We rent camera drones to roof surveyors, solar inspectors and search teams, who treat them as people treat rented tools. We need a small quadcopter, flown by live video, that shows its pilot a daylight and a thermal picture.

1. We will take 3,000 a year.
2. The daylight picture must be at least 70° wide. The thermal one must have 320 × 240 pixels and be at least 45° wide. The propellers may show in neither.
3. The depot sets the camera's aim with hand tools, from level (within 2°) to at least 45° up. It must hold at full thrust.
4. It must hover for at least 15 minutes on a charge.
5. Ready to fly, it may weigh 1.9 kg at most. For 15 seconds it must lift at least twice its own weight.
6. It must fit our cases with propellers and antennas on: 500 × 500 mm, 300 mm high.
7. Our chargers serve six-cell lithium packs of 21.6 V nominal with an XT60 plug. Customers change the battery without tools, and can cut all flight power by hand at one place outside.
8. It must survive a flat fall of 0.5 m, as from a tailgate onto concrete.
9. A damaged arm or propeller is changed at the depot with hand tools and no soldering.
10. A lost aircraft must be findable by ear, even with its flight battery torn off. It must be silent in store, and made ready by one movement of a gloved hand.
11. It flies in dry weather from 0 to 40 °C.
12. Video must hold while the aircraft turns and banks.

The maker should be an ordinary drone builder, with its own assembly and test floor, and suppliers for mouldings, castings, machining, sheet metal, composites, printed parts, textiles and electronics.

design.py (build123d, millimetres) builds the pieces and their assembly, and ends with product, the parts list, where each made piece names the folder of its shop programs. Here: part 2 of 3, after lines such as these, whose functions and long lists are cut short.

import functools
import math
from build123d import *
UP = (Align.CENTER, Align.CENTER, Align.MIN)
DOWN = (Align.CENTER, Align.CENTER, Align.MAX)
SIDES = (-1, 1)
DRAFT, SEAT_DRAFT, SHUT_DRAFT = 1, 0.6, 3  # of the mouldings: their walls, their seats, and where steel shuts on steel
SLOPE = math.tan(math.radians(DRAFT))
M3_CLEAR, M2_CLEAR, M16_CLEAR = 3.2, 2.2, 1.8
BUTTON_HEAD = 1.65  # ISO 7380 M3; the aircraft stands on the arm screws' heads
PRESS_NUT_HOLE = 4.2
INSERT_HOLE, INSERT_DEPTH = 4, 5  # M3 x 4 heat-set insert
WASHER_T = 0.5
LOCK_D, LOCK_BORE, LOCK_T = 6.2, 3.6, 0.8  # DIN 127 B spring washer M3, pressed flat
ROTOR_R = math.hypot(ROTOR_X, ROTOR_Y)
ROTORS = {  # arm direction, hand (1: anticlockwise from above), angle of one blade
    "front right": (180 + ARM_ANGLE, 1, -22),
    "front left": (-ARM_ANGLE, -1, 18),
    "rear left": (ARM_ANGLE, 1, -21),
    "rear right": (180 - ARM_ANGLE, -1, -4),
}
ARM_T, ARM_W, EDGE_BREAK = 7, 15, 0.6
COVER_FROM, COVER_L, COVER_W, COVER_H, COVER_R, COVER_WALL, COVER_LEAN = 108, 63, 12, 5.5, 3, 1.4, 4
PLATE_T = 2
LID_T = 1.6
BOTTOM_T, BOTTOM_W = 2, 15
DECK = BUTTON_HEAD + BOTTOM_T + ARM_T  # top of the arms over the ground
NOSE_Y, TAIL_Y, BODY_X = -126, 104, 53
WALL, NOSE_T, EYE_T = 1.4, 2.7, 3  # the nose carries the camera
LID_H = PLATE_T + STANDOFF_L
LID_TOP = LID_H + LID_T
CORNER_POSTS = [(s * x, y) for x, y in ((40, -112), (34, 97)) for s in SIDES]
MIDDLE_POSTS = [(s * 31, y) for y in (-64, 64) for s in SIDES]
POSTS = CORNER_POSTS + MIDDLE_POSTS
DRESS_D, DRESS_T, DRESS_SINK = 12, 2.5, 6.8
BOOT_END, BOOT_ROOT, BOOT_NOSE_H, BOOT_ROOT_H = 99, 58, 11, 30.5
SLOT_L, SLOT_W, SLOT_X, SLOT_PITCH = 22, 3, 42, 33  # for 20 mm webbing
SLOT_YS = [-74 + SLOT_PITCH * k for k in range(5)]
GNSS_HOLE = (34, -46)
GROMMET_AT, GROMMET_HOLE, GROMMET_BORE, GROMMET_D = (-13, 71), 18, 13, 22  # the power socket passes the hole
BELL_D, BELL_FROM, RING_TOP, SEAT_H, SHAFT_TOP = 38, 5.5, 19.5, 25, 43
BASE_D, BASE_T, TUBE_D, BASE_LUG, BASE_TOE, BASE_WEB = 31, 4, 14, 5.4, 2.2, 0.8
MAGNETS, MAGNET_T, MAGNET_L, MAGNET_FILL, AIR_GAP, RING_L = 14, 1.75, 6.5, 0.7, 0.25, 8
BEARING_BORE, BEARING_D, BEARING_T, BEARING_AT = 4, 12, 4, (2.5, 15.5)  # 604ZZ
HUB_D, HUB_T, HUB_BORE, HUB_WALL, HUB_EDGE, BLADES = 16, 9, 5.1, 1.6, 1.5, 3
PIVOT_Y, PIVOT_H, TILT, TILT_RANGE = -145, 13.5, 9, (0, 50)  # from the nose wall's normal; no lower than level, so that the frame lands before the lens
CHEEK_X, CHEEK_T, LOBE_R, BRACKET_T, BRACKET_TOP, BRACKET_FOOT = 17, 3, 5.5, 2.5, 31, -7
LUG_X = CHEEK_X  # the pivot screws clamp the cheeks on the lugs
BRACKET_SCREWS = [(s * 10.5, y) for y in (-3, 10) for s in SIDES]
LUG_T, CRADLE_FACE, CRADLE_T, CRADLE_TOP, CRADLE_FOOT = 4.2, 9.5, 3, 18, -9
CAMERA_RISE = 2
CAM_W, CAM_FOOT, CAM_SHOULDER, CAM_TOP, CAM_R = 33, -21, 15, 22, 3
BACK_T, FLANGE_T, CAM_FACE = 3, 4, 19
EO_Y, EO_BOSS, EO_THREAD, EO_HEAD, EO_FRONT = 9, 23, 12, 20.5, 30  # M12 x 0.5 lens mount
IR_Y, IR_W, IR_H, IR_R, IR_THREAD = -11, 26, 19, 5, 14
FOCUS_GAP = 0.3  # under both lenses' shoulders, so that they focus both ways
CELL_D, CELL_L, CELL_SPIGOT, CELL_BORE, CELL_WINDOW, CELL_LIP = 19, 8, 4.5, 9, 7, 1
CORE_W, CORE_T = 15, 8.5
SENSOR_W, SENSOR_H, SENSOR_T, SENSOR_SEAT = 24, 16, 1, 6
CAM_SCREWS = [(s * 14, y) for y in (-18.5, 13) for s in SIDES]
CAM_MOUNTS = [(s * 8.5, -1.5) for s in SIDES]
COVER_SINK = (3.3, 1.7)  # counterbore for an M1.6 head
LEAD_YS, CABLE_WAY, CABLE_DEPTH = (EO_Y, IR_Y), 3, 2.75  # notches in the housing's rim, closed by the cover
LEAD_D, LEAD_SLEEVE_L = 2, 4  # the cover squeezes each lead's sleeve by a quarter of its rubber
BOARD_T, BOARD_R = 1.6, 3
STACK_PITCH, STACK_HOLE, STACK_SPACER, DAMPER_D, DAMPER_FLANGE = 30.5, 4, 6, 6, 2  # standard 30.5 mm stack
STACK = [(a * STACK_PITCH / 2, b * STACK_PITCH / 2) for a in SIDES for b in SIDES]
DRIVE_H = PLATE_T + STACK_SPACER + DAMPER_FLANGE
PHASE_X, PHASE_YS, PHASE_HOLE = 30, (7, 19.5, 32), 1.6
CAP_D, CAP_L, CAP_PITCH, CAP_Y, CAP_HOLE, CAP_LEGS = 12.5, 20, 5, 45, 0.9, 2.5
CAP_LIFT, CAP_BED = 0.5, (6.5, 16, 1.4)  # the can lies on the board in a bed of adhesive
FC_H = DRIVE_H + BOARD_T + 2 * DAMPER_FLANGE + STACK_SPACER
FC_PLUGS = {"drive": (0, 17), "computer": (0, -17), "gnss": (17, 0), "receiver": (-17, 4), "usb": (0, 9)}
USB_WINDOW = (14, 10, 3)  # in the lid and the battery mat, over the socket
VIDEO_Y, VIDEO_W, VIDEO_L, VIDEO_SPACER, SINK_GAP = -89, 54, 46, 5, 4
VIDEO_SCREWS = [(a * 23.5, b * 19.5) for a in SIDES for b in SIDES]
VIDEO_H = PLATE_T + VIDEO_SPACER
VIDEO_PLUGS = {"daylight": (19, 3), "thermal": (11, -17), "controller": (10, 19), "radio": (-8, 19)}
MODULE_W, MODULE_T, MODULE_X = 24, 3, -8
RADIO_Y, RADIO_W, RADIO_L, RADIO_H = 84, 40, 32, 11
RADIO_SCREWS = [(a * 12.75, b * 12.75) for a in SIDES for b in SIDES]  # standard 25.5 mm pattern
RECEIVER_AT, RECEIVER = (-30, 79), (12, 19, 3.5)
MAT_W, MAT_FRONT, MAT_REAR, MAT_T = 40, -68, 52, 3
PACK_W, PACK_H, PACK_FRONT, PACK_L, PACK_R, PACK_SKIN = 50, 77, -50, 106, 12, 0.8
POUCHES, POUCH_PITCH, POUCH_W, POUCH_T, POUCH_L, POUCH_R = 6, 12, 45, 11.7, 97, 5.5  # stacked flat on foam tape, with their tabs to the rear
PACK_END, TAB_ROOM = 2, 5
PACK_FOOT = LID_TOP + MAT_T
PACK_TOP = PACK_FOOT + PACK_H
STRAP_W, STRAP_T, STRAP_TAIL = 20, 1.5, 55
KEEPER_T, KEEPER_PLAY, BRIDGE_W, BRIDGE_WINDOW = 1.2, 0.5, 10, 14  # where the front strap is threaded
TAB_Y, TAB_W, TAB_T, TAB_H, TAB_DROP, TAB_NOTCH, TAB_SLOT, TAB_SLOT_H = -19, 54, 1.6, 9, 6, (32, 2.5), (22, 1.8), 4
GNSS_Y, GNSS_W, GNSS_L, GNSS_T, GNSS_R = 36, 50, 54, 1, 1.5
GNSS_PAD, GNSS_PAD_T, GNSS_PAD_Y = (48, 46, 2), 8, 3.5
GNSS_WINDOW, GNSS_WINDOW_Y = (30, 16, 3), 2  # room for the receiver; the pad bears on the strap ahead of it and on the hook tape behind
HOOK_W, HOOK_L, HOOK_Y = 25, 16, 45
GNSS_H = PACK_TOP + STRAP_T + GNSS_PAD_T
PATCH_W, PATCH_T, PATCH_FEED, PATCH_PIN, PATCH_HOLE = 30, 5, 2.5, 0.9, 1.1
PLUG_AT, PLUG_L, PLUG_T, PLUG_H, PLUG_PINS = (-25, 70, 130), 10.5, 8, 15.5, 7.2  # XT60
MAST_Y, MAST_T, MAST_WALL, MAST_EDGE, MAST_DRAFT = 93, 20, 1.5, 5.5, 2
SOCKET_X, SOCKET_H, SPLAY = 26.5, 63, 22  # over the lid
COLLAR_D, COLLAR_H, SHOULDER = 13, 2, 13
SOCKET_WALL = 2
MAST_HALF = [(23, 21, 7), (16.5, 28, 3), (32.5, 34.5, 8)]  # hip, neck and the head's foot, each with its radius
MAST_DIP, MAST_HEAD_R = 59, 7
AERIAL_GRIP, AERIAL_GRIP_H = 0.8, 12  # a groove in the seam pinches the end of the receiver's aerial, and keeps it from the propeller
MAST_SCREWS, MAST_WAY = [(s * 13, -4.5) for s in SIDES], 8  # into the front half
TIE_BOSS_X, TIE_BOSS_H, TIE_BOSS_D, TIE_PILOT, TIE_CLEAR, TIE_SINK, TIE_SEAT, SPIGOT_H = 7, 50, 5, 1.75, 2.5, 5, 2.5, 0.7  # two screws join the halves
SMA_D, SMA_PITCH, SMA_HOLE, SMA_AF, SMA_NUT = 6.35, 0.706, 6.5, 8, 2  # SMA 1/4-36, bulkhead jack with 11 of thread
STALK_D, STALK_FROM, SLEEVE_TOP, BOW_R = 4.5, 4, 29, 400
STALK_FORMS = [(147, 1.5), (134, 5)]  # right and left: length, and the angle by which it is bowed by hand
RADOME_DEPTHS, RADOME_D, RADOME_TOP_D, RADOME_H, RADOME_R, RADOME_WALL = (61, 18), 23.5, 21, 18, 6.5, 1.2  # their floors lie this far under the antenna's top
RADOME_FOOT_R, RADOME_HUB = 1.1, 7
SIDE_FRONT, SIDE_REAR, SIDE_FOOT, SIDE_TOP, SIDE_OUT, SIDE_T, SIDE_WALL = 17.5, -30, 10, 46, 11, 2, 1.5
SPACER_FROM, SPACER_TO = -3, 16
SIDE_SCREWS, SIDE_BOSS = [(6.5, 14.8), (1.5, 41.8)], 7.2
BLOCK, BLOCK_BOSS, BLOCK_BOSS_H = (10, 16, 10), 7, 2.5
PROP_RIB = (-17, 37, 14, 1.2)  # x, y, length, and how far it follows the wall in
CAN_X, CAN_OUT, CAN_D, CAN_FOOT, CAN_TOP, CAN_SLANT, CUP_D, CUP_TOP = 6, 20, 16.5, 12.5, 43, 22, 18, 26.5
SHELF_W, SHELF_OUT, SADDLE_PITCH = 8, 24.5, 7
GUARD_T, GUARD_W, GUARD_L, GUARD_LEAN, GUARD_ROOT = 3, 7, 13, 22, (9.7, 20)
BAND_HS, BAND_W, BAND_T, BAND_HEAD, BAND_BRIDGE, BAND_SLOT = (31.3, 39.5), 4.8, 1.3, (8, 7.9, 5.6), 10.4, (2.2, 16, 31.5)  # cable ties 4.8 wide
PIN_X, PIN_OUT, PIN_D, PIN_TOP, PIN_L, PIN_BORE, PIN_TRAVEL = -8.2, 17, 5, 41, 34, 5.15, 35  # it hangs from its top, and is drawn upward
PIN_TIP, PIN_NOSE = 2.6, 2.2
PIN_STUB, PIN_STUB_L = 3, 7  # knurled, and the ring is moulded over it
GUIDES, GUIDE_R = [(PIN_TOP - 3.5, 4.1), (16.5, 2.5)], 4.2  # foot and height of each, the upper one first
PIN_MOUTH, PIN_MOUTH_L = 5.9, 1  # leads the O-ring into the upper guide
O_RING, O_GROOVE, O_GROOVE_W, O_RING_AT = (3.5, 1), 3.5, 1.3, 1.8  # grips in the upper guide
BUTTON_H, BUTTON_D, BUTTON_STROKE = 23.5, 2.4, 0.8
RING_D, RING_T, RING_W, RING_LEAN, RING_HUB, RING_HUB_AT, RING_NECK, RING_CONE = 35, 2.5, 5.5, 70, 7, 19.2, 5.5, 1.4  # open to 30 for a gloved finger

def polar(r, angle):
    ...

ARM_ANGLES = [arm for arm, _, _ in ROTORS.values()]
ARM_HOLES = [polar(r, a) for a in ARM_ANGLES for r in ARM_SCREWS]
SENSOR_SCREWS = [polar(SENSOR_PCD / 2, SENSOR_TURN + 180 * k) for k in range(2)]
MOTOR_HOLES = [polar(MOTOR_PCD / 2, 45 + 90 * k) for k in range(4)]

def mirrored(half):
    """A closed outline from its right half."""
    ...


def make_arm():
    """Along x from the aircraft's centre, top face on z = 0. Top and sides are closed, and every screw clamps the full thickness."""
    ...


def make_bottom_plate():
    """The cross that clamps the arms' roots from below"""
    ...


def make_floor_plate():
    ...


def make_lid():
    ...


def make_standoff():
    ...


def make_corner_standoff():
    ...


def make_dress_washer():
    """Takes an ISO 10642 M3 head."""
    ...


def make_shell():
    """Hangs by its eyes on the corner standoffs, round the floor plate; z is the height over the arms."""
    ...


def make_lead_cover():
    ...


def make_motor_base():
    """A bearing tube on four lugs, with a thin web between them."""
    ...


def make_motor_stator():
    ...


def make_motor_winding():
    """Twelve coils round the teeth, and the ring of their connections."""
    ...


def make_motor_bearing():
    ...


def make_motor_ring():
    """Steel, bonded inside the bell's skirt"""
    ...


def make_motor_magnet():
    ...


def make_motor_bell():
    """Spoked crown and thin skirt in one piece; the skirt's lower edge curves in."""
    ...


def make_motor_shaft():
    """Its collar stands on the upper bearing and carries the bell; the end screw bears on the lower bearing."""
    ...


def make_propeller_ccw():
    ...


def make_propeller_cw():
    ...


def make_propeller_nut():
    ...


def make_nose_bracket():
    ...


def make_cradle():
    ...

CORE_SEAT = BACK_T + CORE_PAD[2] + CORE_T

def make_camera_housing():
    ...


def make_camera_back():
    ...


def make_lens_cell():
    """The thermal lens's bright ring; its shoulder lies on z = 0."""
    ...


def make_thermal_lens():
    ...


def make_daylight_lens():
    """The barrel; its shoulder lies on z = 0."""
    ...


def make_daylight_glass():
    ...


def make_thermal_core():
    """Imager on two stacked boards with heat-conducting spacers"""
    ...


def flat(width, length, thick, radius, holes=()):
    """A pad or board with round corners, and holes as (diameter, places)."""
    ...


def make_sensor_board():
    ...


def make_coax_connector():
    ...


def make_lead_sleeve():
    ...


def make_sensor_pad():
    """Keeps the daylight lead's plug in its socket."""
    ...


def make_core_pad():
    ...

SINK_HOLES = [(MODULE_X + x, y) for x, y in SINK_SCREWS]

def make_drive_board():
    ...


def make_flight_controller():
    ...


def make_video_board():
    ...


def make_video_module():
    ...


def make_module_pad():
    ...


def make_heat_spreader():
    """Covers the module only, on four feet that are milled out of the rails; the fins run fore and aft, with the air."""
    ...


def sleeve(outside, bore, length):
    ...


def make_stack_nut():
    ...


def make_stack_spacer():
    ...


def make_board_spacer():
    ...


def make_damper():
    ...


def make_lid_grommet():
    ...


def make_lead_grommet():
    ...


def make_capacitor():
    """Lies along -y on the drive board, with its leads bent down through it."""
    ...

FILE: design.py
def make_capacitor_bed():
    width, length, high = CAP_BED
    with BuildPart() as bed:
        with BuildSketch(Plane.XZ.offset(CAP_LEGS + CAP_L / 2)):
            Rectangle(width, high, align=(Align.CENTER, Align.MIN))
            with Locations((0, CAP_LIFT + CAP_D / 2)):
                Circle(CAP_D / 2, mode=Mode.SUBTRACT)
        extrude(amount=length / 2, both=True)
    return bed.part


def make_radio():
    with BuildPart() as radio:
        with BuildSketch():
            RectangleRounded(RADIO_W, RADIO_L, 3)
        extrude(amount=RADIO_H)
        with Locations((0, 0, RADIO_H)), GridLocations(3.5, 0, 8, 1):
            Box(2, RADIO_L, 3, align=DOWN, mode=Mode.SUBTRACT)
        with Locations(*RADIO_SCREWS):
            Cylinder(1, 5, align=UP, mode=Mode.SUBTRACT)
    return radio.part


def make_receiver():
    return flat(*RECEIVER, 1)


# ---------------------------------------------------------------- battery and satellite receiver

def make_battery_mat():
    with BuildPart() as mat:
        with BuildSketch():
            with Locations((0, (MAT_FRONT + MAT_REAR) / 2)):
                RectangleRounded(MAT_W, MAT_REAR - MAT_FRONT, 3)
            with Locations(FC_PLUGS["usb"]):
                RectangleRounded(*USB_WINDOW, mode=Mode.SUBTRACT)
        extrude(amount=MAT_T)
    return mat.part


POUCH_YS = [POUCH_PITCH * (k - (POUCHES - 1) / 2) for k in range(POUCHES)]
POUCHES_H = 2 * POUCH_YS[-1] + POUCH_T


def make_battery_case():
    """Shrink sleeve over foam padding; z runs forward from the rear end."""
    with BuildPart() as case:
        with BuildSketch():
            RectangleRounded(PACK_W, PACK_H, PACK_R)
        extrude(amount=PACK_L)
        fillet(case.edges().group_by(Axis.Z)[0] + case.edges().group_by(Axis.Z)[-1], 3)
        with BuildSketch(Plane.XY.offset(PACK_END)):  # the cells and their tab board fill it
            RectangleRounded(POUCH_W, POUCHES_H, POUCH_R)
        extrude(amount=TAB_ROOM, mode=Mode.SUBTRACT)
        with BuildSketch(Plane.XY.offset(PACK_END + TAB_ROOM)), GridLocations(0, POUCH_PITCH, 1, POUCHES):
            RectangleRounded(POUCH_W, POUCH_T, POUCH_R)
        extrude(amount=POUCH_L, mode=Mode.SUBTRACT)
        for start, deep in ((0, PACK_END), (PACK_L - PACK_SKIN, PACK_SKIN)):  # the sleeve's open ends; the leads leave the board through the rear one
            with BuildSketch(Plane.XY.offset(start)):
                RectangleRounded(PACK_W - 10, PACK_H - 15, 15)
            extrude(amount=deep, mode=Mode.SUBTRACT)
        with Locations((0, 4 - PACK_H / 2, 1)):  # balance socket, seven pins at 2.5 mm
            Box(20, 5.8, 5, align=DOWN)
    return case.part


def make_battery_cell():
    """A pouch with its two tabs"""
    with BuildPart() as cell:
        with BuildSketch():
            RectangleRounded(POUCH_W, POUCH_T, POUCH_R)
        extrude(amount=POUCH_L)
        with GridLocations(POUCH_W / 2, 0, 2, 1):
            Box(12, 1, TAB_ROOM - BOARD_T, align=DOWN)
    return cell.part


def make_protection_board():
    """Links the cells' tabs. It guards charging only, through the balance socket: nothing on it can cut the flight current"""
    return flat(POUCH_W, POUCHES_H, BOARD_T, POUCH_R)


def strap(lift):
    """Round the battery and under the lid, with its tail laid back on one side; y = 0 is the lid's top. What lies under it on the battery lifts it."""
    foot, centre = Vector(SLOT_X - SLOT_W / 2, 0), Vector(PACK_W / 2 - PACK_R, MAT_T + PACK_H - PACK_R)
    span = centre - foot
    lean = math.degrees(math.atan2(span.Y, span.X) - math.asin(PACK_R / span.length))
    top = MAT_T + PACK_H
    corner = (foot.X + top / math.tan(math.radians(lean)), top)
    with BuildSketch() as held:
        Polygon(*mirrored([(foot.X, -LID_T), (foot.X, 0), corner]), align=None)
        fillet(held.vertices().group_by(Axis.Y)[-1], PACK_R)
        if lift:
            x, y = polar(PACK_R, math.degrees(math.asin(PACK_R / (PACK_R + lift))))
            Polygon(*mirrored([(centre.X + x, centre.Y + y), (centre.X, top + lift)]), align=None)
    with BuildPart() as band:
        with BuildSketch():
            offset(held.sketch, STRAP_T)
            with Locations(Pos(-foot.X, 0) * Rot(0, 0, 180 - lean) * Pos(span.length - STRAP_TAIL / 2 + 6, STRAP_T + 0.8)):
                RectangleRounded(STRAP_TAIL, 2 * STRAP_T, 1.2)
            add(held.sketch, mode=Mode.SUBTRACT)
        extrude(amount=STRAP_W / 2, both=True)
    return band.part


def make_front_strap():
    return strap(KEEPER_T)


def make_rear_strap():
    return strap(0)


KEEPER_WAY = (STRAP_W + 2 * KEEPER_PLAY, KEEPER_T + STRAP_T + 0.1)  # under the bridge: length and height


def make_strap_keeper():
    """A slider on the front strap, which runs over its rails and under its bridge; the eared tab is the grip. z = 0 is the battery's top, y = 0 the strap's middle."""
    (way, clear), lean = KEEPER_WAY, TAB_H * SLOPE
    with BuildPart() as keeper:
        with BuildSketch(Plane.XZ.offset(-TAB_Y)) as tab:
            Polygon(*mirrored([(TAB_W / 2 - 4 * lean, -TAB_DROP), (TAB_W / 2, 0), (TAB_W / 2 - 2 * lean, TAB_H), (TAB_NOTCH[0] / 2 + 1, TAB_H), (TAB_NOTCH[0] / 2, TAB_H - TAB_NOTCH[1])]), align=None)
            fillet(tab.vertices().group_by(Axis.Y)[-1], 1.5)
            with Locations((0, TAB_SLOT_H)):
                SlotOverall(*TAB_SLOT, mode=Mode.SUBTRACT)
            with Locations((0, -PACK_H / 2)):
                RectangleRounded(PACK_W, PACK_H, PACK_R, mode=Mode.SUBTRACT)
        extrude(amount=TAB_T, both=True)
        with BuildSketch(Plane.YZ), Locations((TAB_Y, 0)):
            Polygon(*mirrored([(TAB_T / 2 - lean, -TAB_H), (TAB_T / 2, 0), (TAB_T / 2 - lean, TAB_H)]), align=None)
        extrude(amount=TAB_W, both=True, mode=Mode.INTERSECT)
        with BuildSketch(), Locations((0, TAB_Y)):
            Rectangle(PACK_W - 2 * PACK_R, way / 2 + 2 * KEEPER_T - TAB_Y, align=(Align.CENTER, Align.MIN))
        extrude(amount=KEEPER_T)
        Box(BRIDGE_WINDOW, way, KEEPER_T, align=UP, mode=Mode.SUBTRACT)
        with BuildSketch(Plane.XY.offset(KEEPER_T)):
            Rectangle(BRIDGE_W, way + 2.5 * KEEPER_T)
        extrude(amount=clear, taper=DRAFT)
        Box(BRIDGE_WINDOW, way, clear, align=UP, mode=Mode.SUBTRACT)
    return keeper.part


def make_gnss_pad():
    """Foam, faced with loop cloth below."""
    with BuildPart() as pad:
        with BuildSketch():
            with Locations((0, GNSS_PAD_Y)):
                RectangleRounded(*GNSS_PAD)
            with Locations((0, GNSS_WINDOW_Y)):
                RectangleRounded(*GNSS_WINDOW, mode=Mode.SUBTRACT)
        extrude(amount=GNSS_PAD_T)
    return pad.part


def make_hook_tape():
    """On the battery behind the rear strap, and as thick."""
    return flat(HOOK_W, HOOK_L, STRAP_T, 2)


def make_gnss_board():
    return flat(GNSS_W, GNSS_L, GNSS_T, GNSS_R, [(PATCH_HOLE, [(0, PATCH_FEED)])])


def make_patch():
    with BuildPart() as patch:
        with BuildSketch():
            RectangleRounded(PATCH_W, PATCH_W, 2.5)
        extrude(amount=PATCH_T)
        with Locations((0, 0, PATCH_T)):
            Box(PATCH_W - 7, PATCH_W - 7, 0.1, align=UP)  # electrode
        with Locations((0, PATCH_FEED, PATCH_T)):
            Cone(1.6, 0.8, 0.8, align=UP)
            Cylinder(PATCH_PIN / 2, PATCH_T + GNSS_T + 1, align=DOWN)
    return patch.part


def xt60_section(inset):
    with BuildSketch(Plane.YZ) as section:
        with Locations((0, PLUG_H / 2)):
            RectangleRounded(PLUG_T - 2 * inset, PLUG_H - 2 * inset, 1.5 - inset)
    return section.sketch


def make_power_socket():
    """The aircraft's half, with two pins; the mating face is x = 0."""
    outside, mouth = xt60_section(0), xt60_section(0.8)
    with BuildPart() as socket:
        extrude(outside, -PLUG_L)
        chamfer(socket.edges().group_by(Axis.X)[0] + socket.edges().group_by(Axis.X)[-1], 0.4)
        extrude(mouth, -7, mode=Mode.SUBTRACT)
        with BuildSketch(Plane.YZ.offset(-7)):
            with Locations((0, PLUG_H / 2)), GridLocations(0, PLUG_PINS, 1, 2):
                Circle(1.75)
        extrude(amount=6)
    return socket.part


def make_power_plug():
    outside, nose = xt60_section(0), xt60_section(0.8)
    with BuildPart() as plug:
        extrude(outside, PLUG_L)
        chamfer(plug.edges().group_by(Axis.X)[0] + plug.edges().group_by(Axis.X)[-1], 0.4)
        extrude(nose, -7)
        with BuildSketch(Plane.YZ.offset(-7)):
            with Locations((0, PLUG_H / 2)), GridLocations(0, PLUG_PINS, 1, 2):
                Circle(1.75)
        extrude(amount=7, mode=Mode.SUBTRACT)
    return plug.part


# ---------------------------------------------------------------- antennas

def socket_place(side):
    """On the mast's shoulder, z along the stalk."""
    return Pos(side * SOCKET_X, 0, SOCKET_H) * Rot(0, side * SPLAY, 0)


def bow_place(length, bow):
    """So far along a stalk, past its bow."""
    x, z = polar(BOW_R, bow)
    return Pos(BOW_R - x, 0, SLEEVE_TOP + 1 + z) * Rot(0, bow, 0) * Pos(0, 0, length - SLEEVE_TOP - 1 - BOW_R * math.radians(bow))


LEAD_XS = (-7.8, -3)  # the supply leads under their socket
COLLARS = [Rot(-90, 0, 0) * socket_place(s) for s in SIDES]  # in a half of the mast


@functools.cache
def mast_body(inset):
    """Half of the mast, a rounded Y: x across, y up from the lid, z out from the seam."""
    shoulder = [(Rot(-90, 0, 0) * socket_place(1) * Pos(way * SHOULDER, 0, -COLLAR_H)).position for way in (1, -1)]
    half = [(MAST_HALF[0][0], -MAST_T, 0), *MAST_HALF, *[(p.X, p.Y, MAST_HEAD_R) for p in shoulder]]
    with BuildPart() as body:
        with BuildSketch() as outline:
            Polygon(*[(x, y) for x, y, _ in half], (0, MAST_DIP), *[(-x, y) for x, y, _ in reversed(half)], align=None)
            for x, y, radius in [*half[1:], (0, MAST_DIP, MAST_HEAD_R)]:
                fillet([v for v in outline.vertices() if math.dist((abs(v.X), v.Y), (x, y)) < 0.01], radius)
            fillet(outline.vertices().group_by(Axis.Y)[0], MAST_HEAD_R)
            if inset:
                offset(amount=-inset)
        extrude(amount=MAST_T / 2 - inset, taper=MAST_DRAFT)
        fillet(body.edges().group_by(Axis.Z)[-1], MAST_EDGE - inset)
        split(bisect_by=Plane((0, inset, 0), z_dir=(0, 1, -SLOPE * bool(inset))))
    return body.part

def make_mast():
    """Front and back are the same moulding, turned about. The seam runs through both antenna sockets; the back goes on once the lid's rear screws, which it overhangs, are in."""
    outside, room, inner = mast_body(0), mast_body(MAST_WALL), MAST_T / 2 - MAST_WALL
    feet = [(x, 0, -y) for x, y in MAST_SCREWS]
    with BuildPart() as mast:
        with Locations(*COLLARS):
            Cylinder(COLLAR_D / 2, COLLAR_H + MAST_WALL + 1, align=DOWN)
        split(bisect_by=Plane.XY)
        add(outside)
        add(room, mode=Mode.SUBTRACT)
        with BuildSketch(Plane.XY.offset(inner + 0.3)), Locations(*[(x, 0.7) for x, _, _ in feet]):  # they take inserts from below
            Rectangle(2 * INSERT_HOLE - 0.4, INSERT_DEPTH + 1.5, align=(Align.CENTER, Align.MIN))
        extrude(amount=feet[0][2] - INSERT_HOLE - inner, taper=DRAFT)
        with Locations(*[Pos(*foot) * Rot(-90, 0, 0) for foot in feet]):
            Cylinder(INSERT_HOLE / 2, INSERT_DEPTH + 0.5, align=UP, mode=Mode.SUBTRACT)
        Cylinder(MAST_WAY / 2, MAST_WALL + 1, align=UP, rotation=(-90, 0, 0), mode=Mode.SUBTRACT)
        with Locations((0, AERIAL_GRIP_H)):
            Cylinder(AERIAL_GRIP / 2, 2 * (MAST_HALF[0][0] + MAST_WALL), rotation=(0, 90, 0), mode=Mode.SUBTRACT)
        with Locations(*COLLARS):
            Cylinder(SMA_HOLE / 2, SOCKET_WALL, align=DOWN, mode=Mode.SUBTRACT)
        with BuildSketch(*[Plane(place).offset(-SOCKET_WALL) for place in COLLARS]):  # keeps the jack from turning
            RegularPolygon(SMA_AF / 2 + 0.1, 6, major_radius=False)
        extrude(amount=-MAST_WALL - 1, mode=Mode.SUBTRACT)
        with Locations((-TIE_BOSS_X, TIE_BOSS_H, -SPIGOT_H)):  # this boss is a spigot in the other half's
            Cone(TIE_BOSS_D / 2, TIE_BOSS_D / 2 + inner * SLOPE, inner + SPIGOT_H, align=UP)
            Cone(TIE_PILOT / 2, TIE_PILOT / 2 - 0.08, inner + SPIGOT_H, align=UP, mode=Mode.SUBTRACT)
        with Locations((TIE_BOSS_X, TIE_BOSS_H)):
            Cone(TIE_SINK / 2 + MAST_WALL, TIE_SINK / 2 + MAST_WALL + inner * SLOPE, inner, align=UP)
            Cylinder(TIE_BOSS_D / 2 + 0.1, SPIGOT_H, align=UP, mode=Mode.SUBTRACT)
            Cylinder(TIE_CLEAR / 2, TIE_SEAT, align=UP, mode=Mode.SUBTRACT)
        with Locations((TIE_BOSS_X, TIE_BOSS_H, TIE_SEAT)):
            Cone(TIE_SINK / 2, TIE_SINK / 2 + inner * SLOPE, MAST_T / 2 - TIE_SEAT, align=UP, mode=Mode.SUBTRACT)
    return mast.part


def make_antenna_socket():
    """Bulkhead jack; z = 0 is the outside of the wall."""
    with BuildPart() as jack:
        with BuildSketch(Plane.XY.offset(-SOCKET_WALL)):
            RegularPolygon(SMA_AF / 2, 6, major_radius=False)
        extrude(amount=-2)
        with Locations((0, 0, -SOCKET_WALL)):
            Cylinder(SMA_D / 2, SOCKET_WALL + STALK_FROM + 5, align=UP)
            Cylinder(1.8, 6, align=DOWN)
    return jack.part


def make_socket_nut():
    with BuildPart() as nut:
        with BuildSketch():
            RegularPolygon(SMA_AF / 2, 6, major_radius=False)
            Circle(SMA_D / 2, mode=Mode.SUBTRACT)
        extrude(amount=SMA_NUT)
    return nut.part


def stalk(length, bow):
    """The bought antenna's coax with its plug and boot; its cores, and the tuned elements in the radomes, aren't drawn"""
    with BuildPart() as coax:
        with BuildSketch(Plane.XY.offset(STALK_FROM)):
            RegularPolygon(SMA_AF / 2, 6, major_radius=False)
        extrude(amount=7)
        with BuildSketch(Plane.XZ):
            Polygon((0, STALK_FROM + 7), (4.6, STALK_FROM + 7), (4.2, 16), (3.4, 22), (3.2, SLEEVE_TOP), (STALK_D / 2, SLEEVE_TOP + 1), (0, SLEEVE_TOP + 1), align=None)
        revolve(axis=Axis.Z)
        with BuildSketch(Plane.XY.offset(SLEEVE_TOP + 1)):
            Circle(STALK_D / 2)
        revolve(axis=Axis((BOW_R, 0, SLEEVE_TOP + 1), (0, 1, 0)), revolution_arc=bow)
        straight = SLEEVE_TOP + 1 + BOW_R * math.radians(bow)
        with Locations(bow_place(straight, bow)):
            Cylinder(STALK_D / 2, length - RADOME_R - straight, align=UP)
        with Locations((0, 0, STALK_FROM)):
            Cylinder(SMA_D / 2, 5, align=UP, mode=Mode.SUBTRACT)
    return coax.part


def make_right_stalk():
    return stalk(*STALK_FORMS[0])


def make_left_stalk():
    return stalk(*STALK_FORMS[1])


def make_radome_base():
    """Floor with a hub for the stalk and a spigot for the cap."""
    bore, spigot = STALK_D / 2, RADOME_D / 2 - RADOME_WALL - 0.25
    with BuildPart() as base:
        with BuildSketch(Plane.XZ) as section:
            Polygon((bore, 0), (RADOME_D / 2, 0), (RADOME_D / 2, RADOME_WALL), (spigot, RADOME_WALL), (spigot, RADOME_WALL + 2.5), (spigot - 1, RADOME_WALL + 2.5),
                    (spigot - 1, RADOME_WALL), (bore + 1.2, RADOME_WALL), (bore + 1.2, RADOME_HUB), (bore, RADOME_HUB), align=None)
            fillet(section.vertices().group_by(Axis.Y)[0].sort_by(Axis.X)[-1], RADOME_FOOT_R)
        revolve(axis=Axis.Z)
    return base.part


def radome_cap(hole):
    with BuildPart() as cap:
        for inset, mode in ((0, Mode.ADD), (RADOME_WALL, Mode.SUBTRACT)):
            with BuildSketch(Plane.XZ) as section:
                Polygon((0, RADOME_WALL), (RADOME_D / 2 - inset, RADOME_WALL), (RADOME_TOP_D / 2 - inset, RADOME_H - inset), (0, RADOME_H - inset), align=None)
                fillet(section.vertices().group_by(Axis.Y)[-1].sort_by(Axis.X)[-1], RADOME_R - inset)
            revolve(axis=Axis.Z, mode=mode)
        if hole:
            Cylinder(hole / 2, RADOME_H, align=UP, mode=Mode.SUBTRACT)
    return cap.part


def make_upper_radome():
    return radome_cap(0)


def make_lower_radome():
    return radome_cap(STALK_D)


# ---------------------------------------------------------------- side canister

UPRIGHT = Rot(-90, 0, 0)  # z up, in the side mount's frame
CAN_PLACE = Pos(CAN_X, 0, CAN_OUT) * UPRIGHT
PIN_PLACE = Pos(PIN_X, PIN_TOP, PIN_OUT) * Rot(90, 0, 0)  # z down, from the ring to the nose
PIN_MOUTH_PLACE = Pos(PIN_X, sum(GUIDES[0]), PIN_OUT) * Rot(90, 0, 0)
BUTTON_PLACE = Location(Plane((0, 0, BUTTON_H), z_dir=(PIN_X - CAN_X, CAN_OUT - PIN_OUT, 0)))  # on the canister, z toward the pin
BUTTON_TIP = math.hypot(PIN_X - CAN_X, PIN_OUT - CAN_OUT) - PIN_D / 2
RING_SOCKET = Pos(RING_HUB_AT, 0, 0) * Rot(0, RING_LEAN, 0) * Pos(0, 0, RING_NECK)  # on the ring: the pin's shoulder, z along the pin
BLOCK_AT = (SIDE_REAR + BLOCK[0] / 2, SIDE_TOP - BLOCK[1] / 2)
GUARD_PLACE = Pos(CAN_X + 1, *GUARD_ROOT) * Rot(-GUARD_LEAN, 0, 0)  # the fin hangs along -y


def slant(height):
    """On the canister: the plane that rises outward through its axis at that height."""
    return Plane(Pos(0, 0, height) * Rot(-CAN_SLANT, 0, 0))


def shelf_wedge():
    """Between the shelf's flanks, which lean as the mould's tongue under it does."""
    with BuildPart() as wedge:
        with BuildSketch(Plane.XZ), Locations((CAN_X + 1, SIDE_OUT - SIDE_T)):
            Trapezoid(SHELF_W, 2 * CAN_OUT, 90 - SHUT_DRAFT, align=(Align.CENTER, Align.MIN))
        extrude(amount=SIDE_TOP, both=True)
    return wedge.part


def make_side_mount():
    """A plate on a hollow spacer, with a shelf and saddle for the canister, two guides for the pin, the rear block and the guard fin."""
    back, middle, high = SIDE_OUT - SIDE_T, (SIDE_FOOT + SIDE_TOP) / 2, SIDE_TOP - SIDE_FOOT
    tongue = shelf_wedge()
    with BuildPart() as guard:
        with BuildSketch(Plane.YZ):
            with Locations((-GUARD_L / 2 + 2, 0)):
                SlotCenterToCenter(GUARD_L, GUARD_W)
        extrude(amount=GUARD_T, both=True)
        with BuildSketch(Plane.XZ):
            Polygon(*mirrored([(GUARD_T / 2 - 0.4, -GUARD_W / 2 - 0.1), (GUARD_T / 2, 0), (GUARD_T / 2 - 0.4, GUARD_W / 2 + 0.1)]), align=None)
        extrude(amount=2 * GUARD_L, both=True, mode=Mode.INTERSECT)
    with BuildPart() as shelf:
        with BuildSketch(Plane.YZ):
            Polygon((SIDE_FOOT, back), (CAN_FOOT + 3 * SLOPE, back), (CAN_FOOT - (SHELF_OUT - back - 3) * SLOPE, SHELF_OUT), (SIDE_FOOT - 0.2, SHELF_OUT), GUARD_ROOT, align=None)
        extrude(amount=SIDE_FRONT)
        add(tongue, mode=Mode.INTERSECT)
    with BuildPart() as guides:
        with BuildSketch(Plane.XZ):
            with Locations((PIN_X, PIN_OUT)):
                Circle(GUIDE_R)
                Polygon(*mirrored([(GUIDE_R + 0.15, SIDE_OUT - PIN_OUT), (GUIDE_R, 0)]), align=None)
        extrude(amount=-SIDE_TOP)
        with BuildSketch(Plane.XY.offset(SIDE_OUT)):
            for foot, thick in GUIDES:
                with Locations((PIN_X, foot + thick / 2)):
                    Rectangle(4 * GUIDE_R, thick + 2 * (PIN_OUT - SIDE_OUT) * SLOPE - 0.2)
        extrude(amount=PIN_OUT + GUIDE_R - SIDE_OUT, taper=DRAFT, mode=Mode.INTERSECT)
        with Locations(PIN_PLACE):
            Cylinder(PIN_BORE / 2, 2 * PIN_L, mode=Mode.SUBTRACT)
        with Locations(PIN_MOUTH_PLACE):
            Cone(PIN_MOUTH / 2, PIN_BORE / 2, PIN_MOUTH_L, align=UP, mode=Mode.SUBTRACT)
    with BuildPart() as mount:
        with Locations(GUARD_PLACE):
            add(guard.part)
        split(bisect_by=Plane.XZ.offset(1 - CAN_FOOT))
        with BuildSketch(Plane.XY.offset(back)), Locations(((SIDE_FRONT + SIDE_REAR) / 2, middle)):
            RectangleRounded(SIDE_FRONT - SIDE_REAR, high, 1.5)
        extrude(amount=SIDE_T, taper=DRAFT)
        with BuildSketch(Plane.XY.offset(back)), Locations(((SPACER_FROM + SPACER_TO) / 2, middle)):
            RectangleRounded(SPACER_TO - SPACER_FROM, high - 0.4, 2)
        extrude(amount=-back, taper=DRAFT)
        with BuildSketch(), Locations(((SPACER_FROM + SPACER_TO) / 2, middle)):  # hollow toward the wall
            RectangleRounded(SPACER_TO - SPACER_FROM - 2 * SIDE_WALL + 0.3, high - 0.4 - 2 * SIDE_WALL, 0.6)
        extrude(amount=back, taper=DRAFT, mode=Mode.SUBTRACT)
        with Locations(*SIDE_SCREWS):
            Cone(SIDE_BOSS / 2, SIDE_BOSS / 2 + back * SLOPE, back, align=UP)
            Cone(INSERT_HOLE / 2, INSERT_HOLE / 2 - back * math.tan(math.radians(SEAT_DRAFT)), back, align=UP, mode=Mode.SUBTRACT)
        with BuildSketch(Plane.XY.offset(back)), Locations(PROP_RIB[:2]):  # a knock on the block goes through this rib into the wall
            Rectangle(SIDE_WALL + 0.2, PROP_RIB[2])
        extrude(amount=-back - PROP_RIB[3], taper=DRAFT)
        for inset, start, mode in ((0.2, SIDE_OUT, Mode.ADD), (0.2 + SIDE_WALL, back, Mode.SUBTRACT)):  # rear block with its boss
            top = SIDE_OUT + BLOCK[2] - inset
            with BuildSketch(Plane.XY.offset(start)), Locations(BLOCK_AT):
                RectangleRounded(BLOCK[0] - 2 * inset, BLOCK[1] - 2 * inset, 2.5 - inset)
            extrude(amount=top - start, taper=DRAFT, mode=mode)
            with Locations((*BLOCK_AT, top)):
                Cone(BLOCK_BOSS / 2 - inset + 0.2, BLOCK_BOSS / 2 - inset, BLOCK_BOSS_H, align=UP, mode=mode)
        add(shelf.part)
        with BuildSketch(Plane.XY.offset(SIDE_OUT)), Locations((CAN_X, BAND_SLOT[2] + 1)), GridLocations(SADDLE_PITCH, 0, 2, 1):  # saddle
            Rectangle(SIDE_WALL, BAND_SLOT[1] - 2)
        extrude(amount=SIDE_T, taper=DRAFT)
        with Locations(CAN_PLACE * Pos(0, 0, CAN_FOOT)):
            Cylinder(CAN_D / 2, CAN_TOP, align=UP, mode=Mode.SUBTRACT)
            Cylinder(CUP_D / 2, CUP_TOP - CAN_FOOT - 2, align=UP, mode=Mode.SUBTRACT)
        with BuildSketch(Plane.XY.offset(back)), Locations((CAN_X, BAND_SLOT[2])), GridLocations(BAND_BRIDGE + BAND_SLOT[0], 0, 2, 1):  # for the ties
            RectangleRounded(*BAND_SLOT[:2], 0.5)
        extrude(amount=SIDE_T, mode=Mode.SUBTRACT)
        add(guides.part)
    return mount.part


def make_canister():
    """The beeper's case, with its sound hole in the slanted top; its cell, circuit and sounder aren't drawn"""
    with BuildPart() as can:
        with Locations((0, 0, CAN_FOOT + 1)):
            Cylinder(CAN_D / 2, CAN_TOP, align=UP)
        split(bisect_by=slant(CAN_TOP), keep=Keep.BOTTOM)
        fillet(can.faces().sort_by(Axis.Z)[-1].edges(), 0.5)
        with BuildSketch(slant(CAN_TOP)):
            Circle(CAN_D / 2 - 2)
            Circle(2.5, mode=Mode.SUBTRACT)
            Circle(1)
        extrude(amount=-0.8, mode=Mode.SUBTRACT)
        with Locations(BUTTON_PLACE * Pos(0, 0, CAN_D / 2 - 4)):
            Cylinder(BUTTON_D / 2 + 0.05, 4, align=UP, mode=Mode.SUBTRACT)
    return can.part


def make_canister_cup():
    """The beeper's cap over its cell."""
    with BuildPart() as cup:
        with Locations((0, 0, CAN_FOOT)):
            Cylinder(CUP_D / 2, CAN_TOP, align=UP)
        fillet(cup.edges().group_by(Axis.Z)[0], 0.8)
        split(bisect_by=slant(CUP_TOP), keep=Keep.BOTTOM)
        with Locations((0, 0, CAN_FOOT + 1)):
            Cylinder(CAN_D / 2, CAN_TOP, align=UP, mode=Mode.SUBTRACT)
        with Locations(BUTTON_PLACE):
            Cylinder(BUTTON_D / 2 + 0.05, CUP_D, align=UP, mode=Mode.SUBTRACT)
    return cup.part


def make_canister_button():
    with BuildPart() as button:
        Cylinder(BUTTON_D / 2, BUTTON_TIP - CAN_D / 2 + 4, align=DOWN)
        fillet(button.edges().group_by(Axis.Z)[-1], BUTTON_D / 2 - 0.2)
    return button.part


def make_canister_tie():
    """Slants round the canister and the bridge between the mount's slots; its head lies in the spacer."""
    near, far = CAN_OUT - SIDE_OUT, CAN_OUT - SIDE_OUT + SIDE_T
    leg = math.degrees(math.atan2(near, BAND_BRIDGE / 2) - math.acos(CAN_D / 2 / math.hypot(near, BAND_BRIDGE / 2)))
    with BuildSketch() as held:
        Circle(CAN_D / 2)
        Polygon(*mirrored([polar(CAN_D / 2, leg), (BAND_BRIDGE / 2, near), (BAND_BRIDGE / 2, far)]), align=None)
    with BuildPart() as tie:
        with BuildSketch():
            offset(held.sketch, BAND_T)
            add(held.sketch, mode=Mode.SUBTRACT)
        extrude(amount=CAN_D, both=True)
        split(bisect_by=slant(0).offset(BAND_W / 2), keep=Keep.BOTTOM)
        split(bisect_by=slant(0).offset(-BAND_W / 2))
        with Locations((2.5, far, -(far + BAND_T) * math.tan(math.radians(CAN_SLANT)))):
            Box(BAND_HEAD[0], BAND_HEAD[2], BAND_HEAD[1], align=(Align.CENTER, Align.MIN, Align.CENTER))
    return tie.part


def pin_profile():
    """Radius and height from the shoulder at which the ring's hub ends."""
    r, stub, groove = PIN_D / 2, PIN_STUB / 2, [O_RING_AT + s * O_GROOVE_W / 2 for s in SIDES]
    return [(stub - 0.3, -PIN_STUB_L), (stub, 0.3 - PIN_STUB_L), (stub, 0), (r, 0), (r, groove[0]), (O_GROOVE / 2, groove[0]), (O_GROOVE / 2, groove[1]), (r, groove[1]),
            (r, PIN_L - PIN_NOSE), (PIN_TIP / 2, PIN_L)]


def make_pull_pin():
    """Its cone leads it into the guides and presses the button in."""
    with BuildPart() as pin:
        with BuildSketch(Plane.XZ):
            Polygon((0, -PIN_STUB_L), *pin_profile(), (0, PIN_L), align=None)
        revolve(axis=Axis.Z)
    return pin.part


def make_pin_ring():
    with BuildPart() as ring:
        Torus(sum(O_RING) / 2, O_RING[1] / 2)
    return ring.part


def ring_moulding():
    """Its hub swells from the pin's shoulder in a cone, which stops the pin in the upper guide."""
    lean = RING_W * SLOPE
    with BuildPart() as ring:
        with BuildSketch(Plane.XZ) as band:
            with Locations(((RING_D - RING_T) / 2, 0)):
                Polygon(*mirrored([(RING_T / 2 - lean, -RING_W / 2), (RING_T / 2, 0), (RING_T / 2 - lean, RING_W / 2)]), align=None)
            fillet([v for v in band.vertices() if abs(v.Y) > 0.1], 0.8)
        revolve(axis=Axis.Z)
        with BuildSketch(Plane(RING_SOCKET * Rot(90, 0, 0))) as hub:
            Polygon((0, 0), (0, -RING_NECK - RING_HUB / 2), (RING_HUB / 2, -RING_NECK - RING_HUB / 2), (RING_HUB / 2, -RING_CONE), (PIN_D / 2, 0), align=None)
            fillet(hub.vertices().group_by(Axis.Y)[0].sort_by(Axis.X)[-1], RING_HUB / 2 - 0.5)
        revolve(axis=Axis(RING_SOCKET))
    return ring.part


def make_pull_ring():
    moulding, pin = ring_moulding(), make_pull_pin()
    with BuildPart() as ring:
        add(moulding)
        with Locations(RING_SOCKET):
            add(pin, mode=Mode.SUBTRACT)
    return ring.part


# ---------------------------------------------------------------- standard fasteners

def screw(d, length, head, high, key, shape):
    with BuildPart() as piece:
        Cylinder(d / 2, length, align=DOWN)
        chamfer(piece.edges().group_by(Axis.Z)[0], 0.12 * d)
        if shape == "countersunk":
            Cone(d / 2, head / 2, high, align=DOWN)
        elif shape == "button":
            Cylinder(head / 2, high, align=UP)
            fillet(piece.edges().group_by(Axis.Z)[-1], 0.85 * high)
        else:
            Cylinder(head / 2, high, align=UP)
        with BuildSketch(Plane.XY.offset(0 if shape == "countersunk" else high)):
            RegularPolygon(key / 2, 6, major_radius=False)
        extrude(amount=-0.6 * high, mode=Mode.SUBTRACT)
    return piece.part


def make_button_screw(length):
    return screw(3, length, 5.7, BUTTON_HEAD, 2, "button")


def make_countersunk_screw(length):
    return screw(3, length, 6.7, 1.85, 2, "countersunk")


def make_cap_screw(d, length):
    return screw(d, length, 1.9 * d if d == 2 else 3, d, 1.5, "cap")


def make_tapping_screw():
    """Pan head, 2.2 x 9.5."""
    with BuildPart() as piece:
        with BuildSketch(Plane.XZ):
            Polygon((0, -9.5), (0.2, -9.5), (1.1, -7.7), (1.1, 0), (2.1, 0), (2.1, 1.05), (1.4, 1.8), (0, 1.8), align=None)
        revolve(axis=Axis.Z)
        with Locations((0, 0, 1.8)), PolarLocations(0, 2, 0, 180):
            Box(2.2, 0.5, 1, align=DOWN, mode=Mode.SUBTRACT)
    return piece.part


def make_press_nut():
    with BuildPart() as nut:
        Cylinder(3.15, 1.5, align=UP)
        Cylinder(PRESS_NUT_HOLE / 2, 0.9, align=DOWN)
        Cylinder(1.5, 4, mode=Mode.SUBTRACT)
    return nut.part


def make_insert():
    with BuildPart() as insert:
        Cylinder(INSERT_HOLE / 2, 4, align=DOWN)
        Cylinder(1.5, 4, align=DOWN, mode=Mode.SUBTRACT)
    return insert.part


def make_lock_nut():
    with BuildPart() as nut:
        with BuildSketch():
            RegularPolygon(2.75, 6, major_radius=False)
        extrude(amount=2.4)
        Cylinder(2.6, 4, align=UP)
        Cylinder(1.5, 4, align=UP, mode=Mode.SUBTRACT)
    return nut.part


def make_washer():
    return sleeve(7, M3_CLEAR, WASHER_T)


def make_spring_washer():
    with BuildPart() as washer:
        Cylinder(LOCK_D / 2, LOCK_T, align=UP)
        Cylinder(LOCK_BORE / 2, LOCK_T, align=UP, mode=Mode.SUBTRACT)
        with Locations(Pos(LOCK_D / 2, 0, LOCK_T / 2) * Rot(30, 0, 0)):
            Box(LOCK_D / 2, 0.25, 4 * LOCK_T, mode=Mode.SUBTRACT)
    return washer.part


# ---------------------------------------------------------------- places

def at(x, y, h):
    return Pos(x, y, DECK + h)


def point(place, x=0.0, y=0.0, z=0.0):
    return [round(v, 3) for v in (place * Pos(x, y, z)).position]


def heading(place, x, y, z):
    return [round(b - a, 4) for a, b in zip(place.position, (place * Pos(x, y, z)).position)]


FRAME, FLIP, FORWARD = at(0, 0, 0), Rot(180, 0, 0), Rot(90, 0, 0)
ARMS = [FRAME * Rot(0, 0, a) for a in ARM_ANGLES]
MOTORS = [arm * Pos(ROTOR_R, 0, 0) for arm in ARMS]
BELLS = [at(*polar(ROTOR_R, a), 0) * Rot(0, 0, turn) for a, _, turn in ROTORS.values()]
HANDS = [hand for _, hand, _ in ROTORS.values()]
BRACKET = at(0, NOSE_Y, 0) * Rot(-DRAFT, 0, 0) * Pos(0, PIVOT_Y - NOSE_Y, PIVOT_H) * FORWARD
CRADLE = BRACKET * Rot(-TILT, 0, 0)
CAMERA = CRADLE * Pos(0, CAMERA_RISE, CRADLE_FACE)
PIVOTS = [CRADLE * Rot(0, s * 90, 0) for s in SIDES]
VIDEO = at(0, VIDEO_Y, VIDEO_H)
SENSOR = CAMERA * Pos(0, EO_Y, SENSOR_SEAT - SENSOR_T)
LEAD_WAYS = [CAMERA * Pos(CAM_W / 2 - LEAD_SLEEVE_L, y, BACK_T + CABLE_DEPTH / 2) * Rot(0, 90, 0) for y in LEAD_YS]
MAST = at(0, MAST_Y, LID_TOP)
STALKS = [MAST * socket_place(s) for s in SIDES]
MAST_HALVES = [MAST * Rot(0, 0, turn) * FORWARD for turn in (0, 180)]
RADOMES = [place * bow_place(length - depth, bow) for depth in RADOME_DEPTHS for place, (length, bow) in zip(STALKS, STALK_FORMS)]
PACK = at(0, PACK_FRONT + PACK_L, PACK_FOOT + PACK_H / 2) * FORWARD
CELLS = PACK * Pos(0, 0, PACK_END + TAB_ROOM)
SIDE = at(-BODY_X, 0, 0) * Rot(0, DRAFT, 0) * Rot(0, 0, -90) * FORWARD
SIDE_SEATS = [SIDE * Pos(x, y, 0) * FLIP for x, y in SIDE_SCREWS]
CANISTER, PIN = SIDE * CAN_PLACE, SIDE * PIN_PLACE
BUTTON = CANISTER * BUTTON_PLACE * Pos(0, 0, BUTTON_TIP)
NOSE_WALL = [BRACKET * Pos(x, y, PIVOT_Y - NOSE_Y) for x, y in BRACKET_SCREWS]
MAST_FEET = [MAST * Pos(x, y, 0) * FLIP for x, y in MAST_SCREWS]

if __name__ == "__main__":
    arm, post, corner_post, dress_washer, lead_cover = make_arm(), make_standoff(), make_corner_standoff(), make_dress_washer(), make_lead_cover()
    motor_base, stator, winding, bearing = make_motor_base(), make_motor_stator(), make_motor_winding(), make_motor_bearing()
    ring, magnet, bell, shaft = make_motor_ring(), make_motor_magnet(), make_motor_bell(), make_motor_shaft()
    ccw, cw, propeller_nut = make_propeller_ccw(), make_propeller_cw(), make_propeller_nut()
    m3 = {length: make_button_screw(length) for length in (6, 8, 10, 14, 30)}
    m2 = {length: make_cap_screw(2, length) for length in (4, 5, 6)}
    sunk_screw, cover_screw, sensor_screw = make_countersunk_screw(8), make_cap_screw(1.6, 5), make_cap_screw(1.6, 4)
    press_nut, insert, lock_nut, washer = make_press_nut(), make_insert(), make_lock_nut(), make_washer()
    spring_washer, coax_connector, lead_sleeve = make_spring_washer(), make_coax_connector(), make_lead_sleeve()
    stack_nut, stack_spacer, damper, board_spacer = make_stack_nut(), make_stack_spacer(), make_damper(), make_board_spacer()
    cell, mast, tapping_screw, canister_tie = make_battery_cell(), make_mast(), make_tapping_screw(), make_canister_tie()
    jack, jack_nut = make_antenna_socket(), make_socket_nut()
    radome_base, lower_radome, upper_radome = make_radome_base(), make_lower_radome(), make_upper_radome()
    assembly = Compound(children=[
        FRAME * make_floor_plate(),  # Floor plate-1
        *[place * arm for place in ARMS],  # Arm
        at(0, 0, -ARM_T - BOTTOM_T) * make_bottom_plate(),  # Bottom plate-1
        *[at(x, y, PLATE_T) * press_nut for x, y in ARM_HOLES],  # Press nut
        *[at(x, y, -ARM_T - BOTTOM_T) * FLIP * m3[14] for x, y in ARM_HOLES],  # Arm screw
        *[at(x, y, PLATE_T) * post for x, y in MIDDLE_POSTS],  # Standoff
        *[at(x, y, PLATE_T) * corner_post for x, y in CORNER_POSTS],  # Corner standoff
        *[at(x, y, 0) * FLIP * m3[6] for x, y in POSTS],  # Floor screw
        FRAME * make_shell(),  # Shell-1
        at(0, 0, LID_H) * make_lid(),  # Lid-1
        *[at(x, y, LID_TOP) * washer for x, y in CORNER_POSTS],  # Lid washer
        *[at(x, y, LID_TOP + WASHER_T) * m3[10] for x, y in CORNER_POSTS],  # Lid screw
        *[at(x, y, LID_TOP) * dress_washer for x, y in MIDDLE_POSTS],  # Dress washer
        *[at(x, y, LID_TOP + DRESS_T - 0.05) * sunk_screw for x, y in MIDDLE_POSTS],  # Dress screw
        *[place * Pos(COVER_FROM, 0, 0) * lead_cover for place in ARMS],  # Lead cover
        *[place * motor_base for place in MOTORS],  # Motor base
        *[place * stator for place in MOTORS],  # Motor stator
        *[place * winding for place in MOTORS],  # Motor winding
        *[place * Pos(0, 0, z) * bearing for place in MOTORS for z in BEARING_AT],  # Motor bearing
        *[place * shaft for place in BELLS],  # Motor shaft
        *[place * bell for place in BELLS],  # Motor bell
        *[place * ring for place in BELLS],  # Motor flux ring
        *[place * Rot(0, 0, 360 * k / MAGNETS) * magnet for place in BELLS for k in range(MAGNETS)],  # Motor magnet
        *[place * Pos(x, y, -ARM_T) * FLIP * m3[10] for place in MOTORS for x, y in MOTOR_HOLES],  # Motor screw
        *[place * Pos(0, 0, SEAT_H) * ccw for place, hand in zip(BELLS, HANDS) if hand > 0],  # Propeller CCW
        *[place * Pos(0, 0, SEAT_H) * cw for place, hand in zip(BELLS, HANDS) if hand < 0],  # Propeller CW
        *[place * Pos(0, 0, SEAT_H + HUB_T) * propeller_nut for place in BELLS],  # Propeller nut
        *[at(x, y, 0) * FLIP * m3[30] for x, y in STACK],  # Stack screw
        *[at(x, y, PLATE_T) * stack_nut for x, y in STACK],  # Stack nut
        *[at(x, y, h) * damper for h in (DRIVE_H, FC_H) for x, y in STACK],  # Damper
        at(0, 0, DRIVE_H) * make_drive_board(),  # Drive board-1
        at(0, CAP_Y, DRIVE_H + BOARD_T) * make_capacitor(),  # Capacitor-1
        at(0, CAP_Y, DRIVE_H + BOARD_T) * make_capacitor_bed(),  # Capacitor bed-1
        *[at(x, y, DRIVE_H + BOARD_T + DAMPER_FLANGE) * stack_spacer for x, y in STACK],  # Stack spacer
        at(0, 0, FC_H) * make_flight_controller(),  # Flight controller-1
        *[at(x, y, FC_H + BOARD_T + DAMPER_FLANGE) * lock_nut for x, y in STACK],  # Stack lock nut
        *[VIDEO * Pos(x, y, -VIDEO_SPACER) * board_spacer for x, y in VIDEO_SCREWS],  # Board spacer
        VIDEO * make_video_board(),  # Video board-1
        VIDEO * Pos(MODULE_X, 0, BOARD_T) * make_video_module(),  # Video module-1
        VIDEO * Pos(MODULE_X, 0, BOARD_T + MODULE_T) * make_module_pad(),  # Module pad-1
        VIDEO * Pos(MODULE_X, 0, BOARD_T + SINK_GAP) * make_heat_spreader(),  # Heat spreader-1
        *[VIDEO * Pos(x, y, 0) * FLIP * m2[6] for x, y in SINK_HOLES],  # Sink screw
        *[at(x, VIDEO_Y + y, 0) * FLIP * m2[4] for x, y in VIDEO_SCREWS],  # Spacer screw
        *[VIDEO * Pos(x, y, BOARD_T) * m2[4] for x, y in VIDEO_SCREWS],  # Video screw
        at(0, RADIO_Y, PLATE_T) * make_radio(),  # Video radio-1
        *[at(x, RADIO_Y + y, 0) * FLIP * m2[6] for x, y in RADIO_SCREWS],  # Radio screw
        at(*RECEIVER_AT, PLATE_T) * make_receiver(),  # Receiver-1
        *[place * insert for place in SIDE_SEATS + MAST_FEET],  # Insert

        BRACKET * make_nose_bracket(),  # Nose bracket-1
        *[place * Pos(0, 0, BRACKET_T) * m3[10] for place in NOSE_WALL],  # Bracket screw
        *[place * Pos(0, 0, -NOSE_T) * FLIP * lock_nut for place in NOSE_WALL],  # Bracket nut
        CRADLE * make_cradle(),  # Cradle-1
        *[place * Pos(0, 0, LUG_X) * insert for place in PIVOTS],  # Pivot insert
        *[place * Pos(0, 0, CHEEK_X + CHEEK_T) * washer for place in PIVOTS],  # Pivot washer
        *[place * Pos(0, 0, CHEEK_X + CHEEK_T + WASHER_T) * spring_washer for place in PIVOTS],  # Pivot spring washer
        *[place * Pos(0, 0, CHEEK_X + CHEEK_T + WASHER_T + LOCK_T) * m3[8] for place in PIVOTS],  # Pivot screw
        CAMERA * make_camera_housing(),  # Camera housing-1
        CAMERA * make_camera_back(),  # Camera back-1
        *[CAMERA * Pos(x, y, COVER_SINK[1]) * FLIP * cover_screw for x, y in CAM_SCREWS],  # Camera cover screw
        *[CAMERA * Pos(x, y, -CRADLE_T) * FLIP * m2[5] for x, y in CAM_MOUNTS],  # Camera screw
        SENSOR * make_sensor_board(),  # Sensor board-1
        *[SENSOR * Pos(x, y, 0) * FLIP * sensor_screw for x, y in SENSOR_SCREWS],  # Sensor screw
        SENSOR * FLIP * coax_connector,  # Coax connector-1
        VIDEO * Pos(*VIDEO_PLUGS["daylight"], BOARD_T) * Rot(0, 0, 90) * coax_connector,  # Coax connector-2
        *[place * lead_sleeve for place in LEAD_WAYS],  # Lead sleeve
        CAMERA * Pos(0, EO_Y, BACK_T) * make_sensor_pad(),  # Sensor pad-1
        CAMERA * Pos(0, IR_Y, CORE_SEAT - CORE_T) * make_thermal_core(),  # Thermal core-1
        CAMERA * Pos(0, IR_Y, BACK_T) * make_core_pad(),  # Core pad-1
        CAMERA * Pos(0, EO_Y, CAM_FACE + FOCUS_GAP) * make_daylight_lens(),  # Daylight lens-1
        CAMERA * Pos(0, EO_Y, CAM_FACE + FOCUS_GAP) * make_daylight_glass(),  # Daylight glass-1
        CAMERA * Pos(0, IR_Y, CAM_FACE + FOCUS_GAP) * make_lens_cell(),  # Lens cell-1
        CAMERA * Pos(0, IR_Y, CAM_FACE + FOCUS_GAP + CELL_L - CELL_LIP) * make_thermal_lens(),  # Thermal lens-1
        SIDE * make_side_mount(),  # Side mount-1
        *[place * Pos(0, 0, WALL) * m3[6] for place in SIDE_SEATS],  # Side screw
        CANISTER * make_canister(),  # Canister-1
        CANISTER * make_canister_cup(),  # Canister cup-1
        BUTTON * make_canister_button(),  # Canister button-1
        *[CANISTER * Pos(0, 0, h) * canister_tie for h in BAND_HS],  # Canister tie
        PIN * make_pull_pin(),  # Pull pin-1
        PIN * Pos(0, 0, O_RING_AT) * make_pin_ring(),  # Pin O-ring-1
        PIN * Rot(0, 0, -90) * RING_SOCKET.inverse() * make_pull_ring(),  # Pull ring-1
        *[place * mast for place in MAST_HALVES],  # Mast
        *[place * Pos(TIE_BOSS_X, TIE_BOSS_H, TIE_SEAT) * tapping_screw for place in MAST_HALVES],  # Mast tie screw
        *[place * Pos(0, 0, LID_T) * m3[6] for place in MAST_FEET],  # Mast screw
        *[place * jack for place in STALKS],  # Antenna socket
        *[place * jack_nut for place in STALKS],  # Socket nut
        STALKS[0] * make_right_stalk(),  # Right stalk-1
        STALKS[1] * make_left_stalk(),  # Left stalk-1
        *[place * radome_base for place in RADOMES],  # Radome base
        *[place * lower_radome for place in RADOMES[:2]],  # Lower radome
        *[place * upper_radome for place in RADOMES[2:]],  # Upper radome
        at(*GROMMET_AT, LID_H) * make_lid_grommet(),  # Lid grommet-1
        at(*GNSS_HOLE, LID_H) * make_lead_grommet(),  # Lead grommet-1
        at(0, 0, LID_TOP) * make_battery_mat(),  # Battery mat-1
        PACK * make_battery_case(),  # Battery case-1
        *[CELLS * Pos(0, y, 0) * cell for y in POUCH_YS],  # Battery cell
        CELLS * Pos(0, 0, -TAB_ROOM) * make_protection_board(),  # Protection board-1
        at(0, SLOT_YS[2], LID_TOP) * FORWARD * make_front_strap(),  # Front strap-1
        at(0, SLOT_YS[3], LID_TOP) * Rot(0, 0, 180) * FORWARD * make_rear_strap(),  # Rear strap-1
        at(0, SLOT_YS[2], PACK_TOP) * make_strap_keeper(),  # Strap keeper-1
        at(0, HOOK_Y, PACK_TOP) * make_hook_tape(),  # Hook tape-1
        at(0, GNSS_Y, PACK_TOP + STRAP_T) * make_gnss_pad(),  # GNSS pad-1
        at(0, GNSS_Y, GNSS_H) * make_gnss_board(),  # GNSS board-1
        at(0, GNSS_Y, GNSS_H + GNSS_T) * make_patch(),  # GNSS patch-1
        at(*PLUG_AT) * make_power_socket(),  # Power socket-1
        at(*PLUG_AT) * make_power_plug(),  # Power plug-1
    ])

    def copies(name, first, last=None):
        """Name-1 to Name-n, or Name-first to Name-last."""
        return [f"{name}-{k}" for k in (range(first, last + 1) if last else range(1, first + 1))]

    def made(name, material, finish):
        return {name: {"folder": name.lower().replace(" ", "_"), "material": material, "finish": finish}}

    def bought(what, material, finish, grams, **more):
        return {"bought": what, "material": material, "finish": finish, "grams": grams, **more}

    def thread(male, d, pitch, start, end, x=0, y=0):
        return {"male": male, "d": d, "pitch": pitch, "from": [x, y, start], "to": [x, y, end]}

    def put(names, way=(0, 0, 1), travel=40):
        return {"put": [names] if isinstance(names, str) else names, "from": list(way), "travel": travel}

    def group(name, steps, way=(0, 0, 1), travel=40):
        return [{"group": name, "steps": steps}, put("@" + name, way, travel)]

    def cable(d, finish, *stations):
        """Stations are (point, direction) on the frame, or (point, direction, body)."""
        return {"d": d, "finish": finish, "through": [[s[2] if len(s) > 2 else "frame", list(s[0]), list(s[1])] for s in stations]}

    def spot(x, y, h):
        return point(FRAME, x, y, h)

    CARBON = "G10 laminate"
    MOTOR = "brushless outrunner motor 3106, 1300 KV, 25.2 V 38 A, shaft M5"
    BATTERY = "lithium-ion battery 6S1P of pouch cells, 21.6 V 5.2 Ah, 78 A steady and 130 A for 10 s, protection board and thermistor on its charging lead only"
    ANTENNA = "dual-band video antenna, 50 ohm, two tuned radomes on a bendable coaxial stalk, SMA plug"
    BEEPER = "locator beeper for lost aircraft, 16.5 x 30, 95 dB, sealed unit with its own cell, silent while its button is pressed"
    PROPELLER = "three-blade propeller 170 mm, 115 mm pitch, 5 mm bore, balanced, "
    LENS = "daylight lens M12 x 0.5, 80 degrees"
    BELOW, AHEAD, BEHIND, RISE, FALL = (0, 0, -1), (0, -1, 0), (0, 1, 0), (0, 0, 1), (0, 0, -1)
    VIEW, BACKWARD = heading(CAMERA, 0, 0, 1), heading(CAMERA, 0, 0, -1)
    propellers = ["Propeller CCW-1", "Propeller CW-1", "Propeller CCW-2", "Propeller CW-2"]
    magnets = [copies("Motor magnet", MAGNETS * k + 1, MAGNETS * (k + 1)) for k in range(4)]
    turning = [[f"Motor shaft-{k + 1}", f"Motor bell-{k + 1}", f"Motor flux ring-{k + 1}", *magnets[k]] for k in range(4)]
    standing = [[f"Motor base-{k + 1}", f"Motor stator-{k + 1}", f"Motor winding-{k + 1}", *copies("Motor bearing", 2 * k + 1, 2 * k + 2)] for k in range(4)]
    antennas = [[f"{side} stalk-1", f"Radome base-{k}", f"Radome base-{k + 2}", f"Lower radome-{k}", f"Upper radome-{k}"] for k, side in enumerate(("Right", "Left"), 1)]
    straps, ties, drawn = ["Front strap-1", "Rear strap-1"], copies("Canister tie", 2), heading(PIN, 0, 0, -1)

    def motor_leads():
        """Three to a motor: under the cover, through the boot, and down into the drive board."""
        for arm, angle in zip(ARMS, ARM_ANGLES):
            sx, sy = (math.copysign(1, v) for v in polar(1, angle))
            inward = heading(arm, -1, 0, 0)
            for k, y in enumerate(PHASE_YS):
                lane = 2.5 * (k - 1) * sx * sy
                yield cable(2.3, "black rubber", (point(arm, ROTOR_R - BASE_D / 2, lane, 2), inward), (point(arm, COVER_FROM + COVER_L, lane, 1.6), inward),
                            (point(arm, BOOT_END, lane, 2), inward), (point(arm, 64 + 4 * k, lane, 11 - k), heading(arm, -1, 0, 0.55)),
                            (spot(sx * (PHASE_X + 11 - 3 * k), sy * (y + 12 - 2.5 * k), 24 - k), (-sx * (0.4 + 0.3 * k), -sy, 0.1)), (spot(sx * PHASE_X, sy * y, DRIVE_H + BOARD_T), FALL))
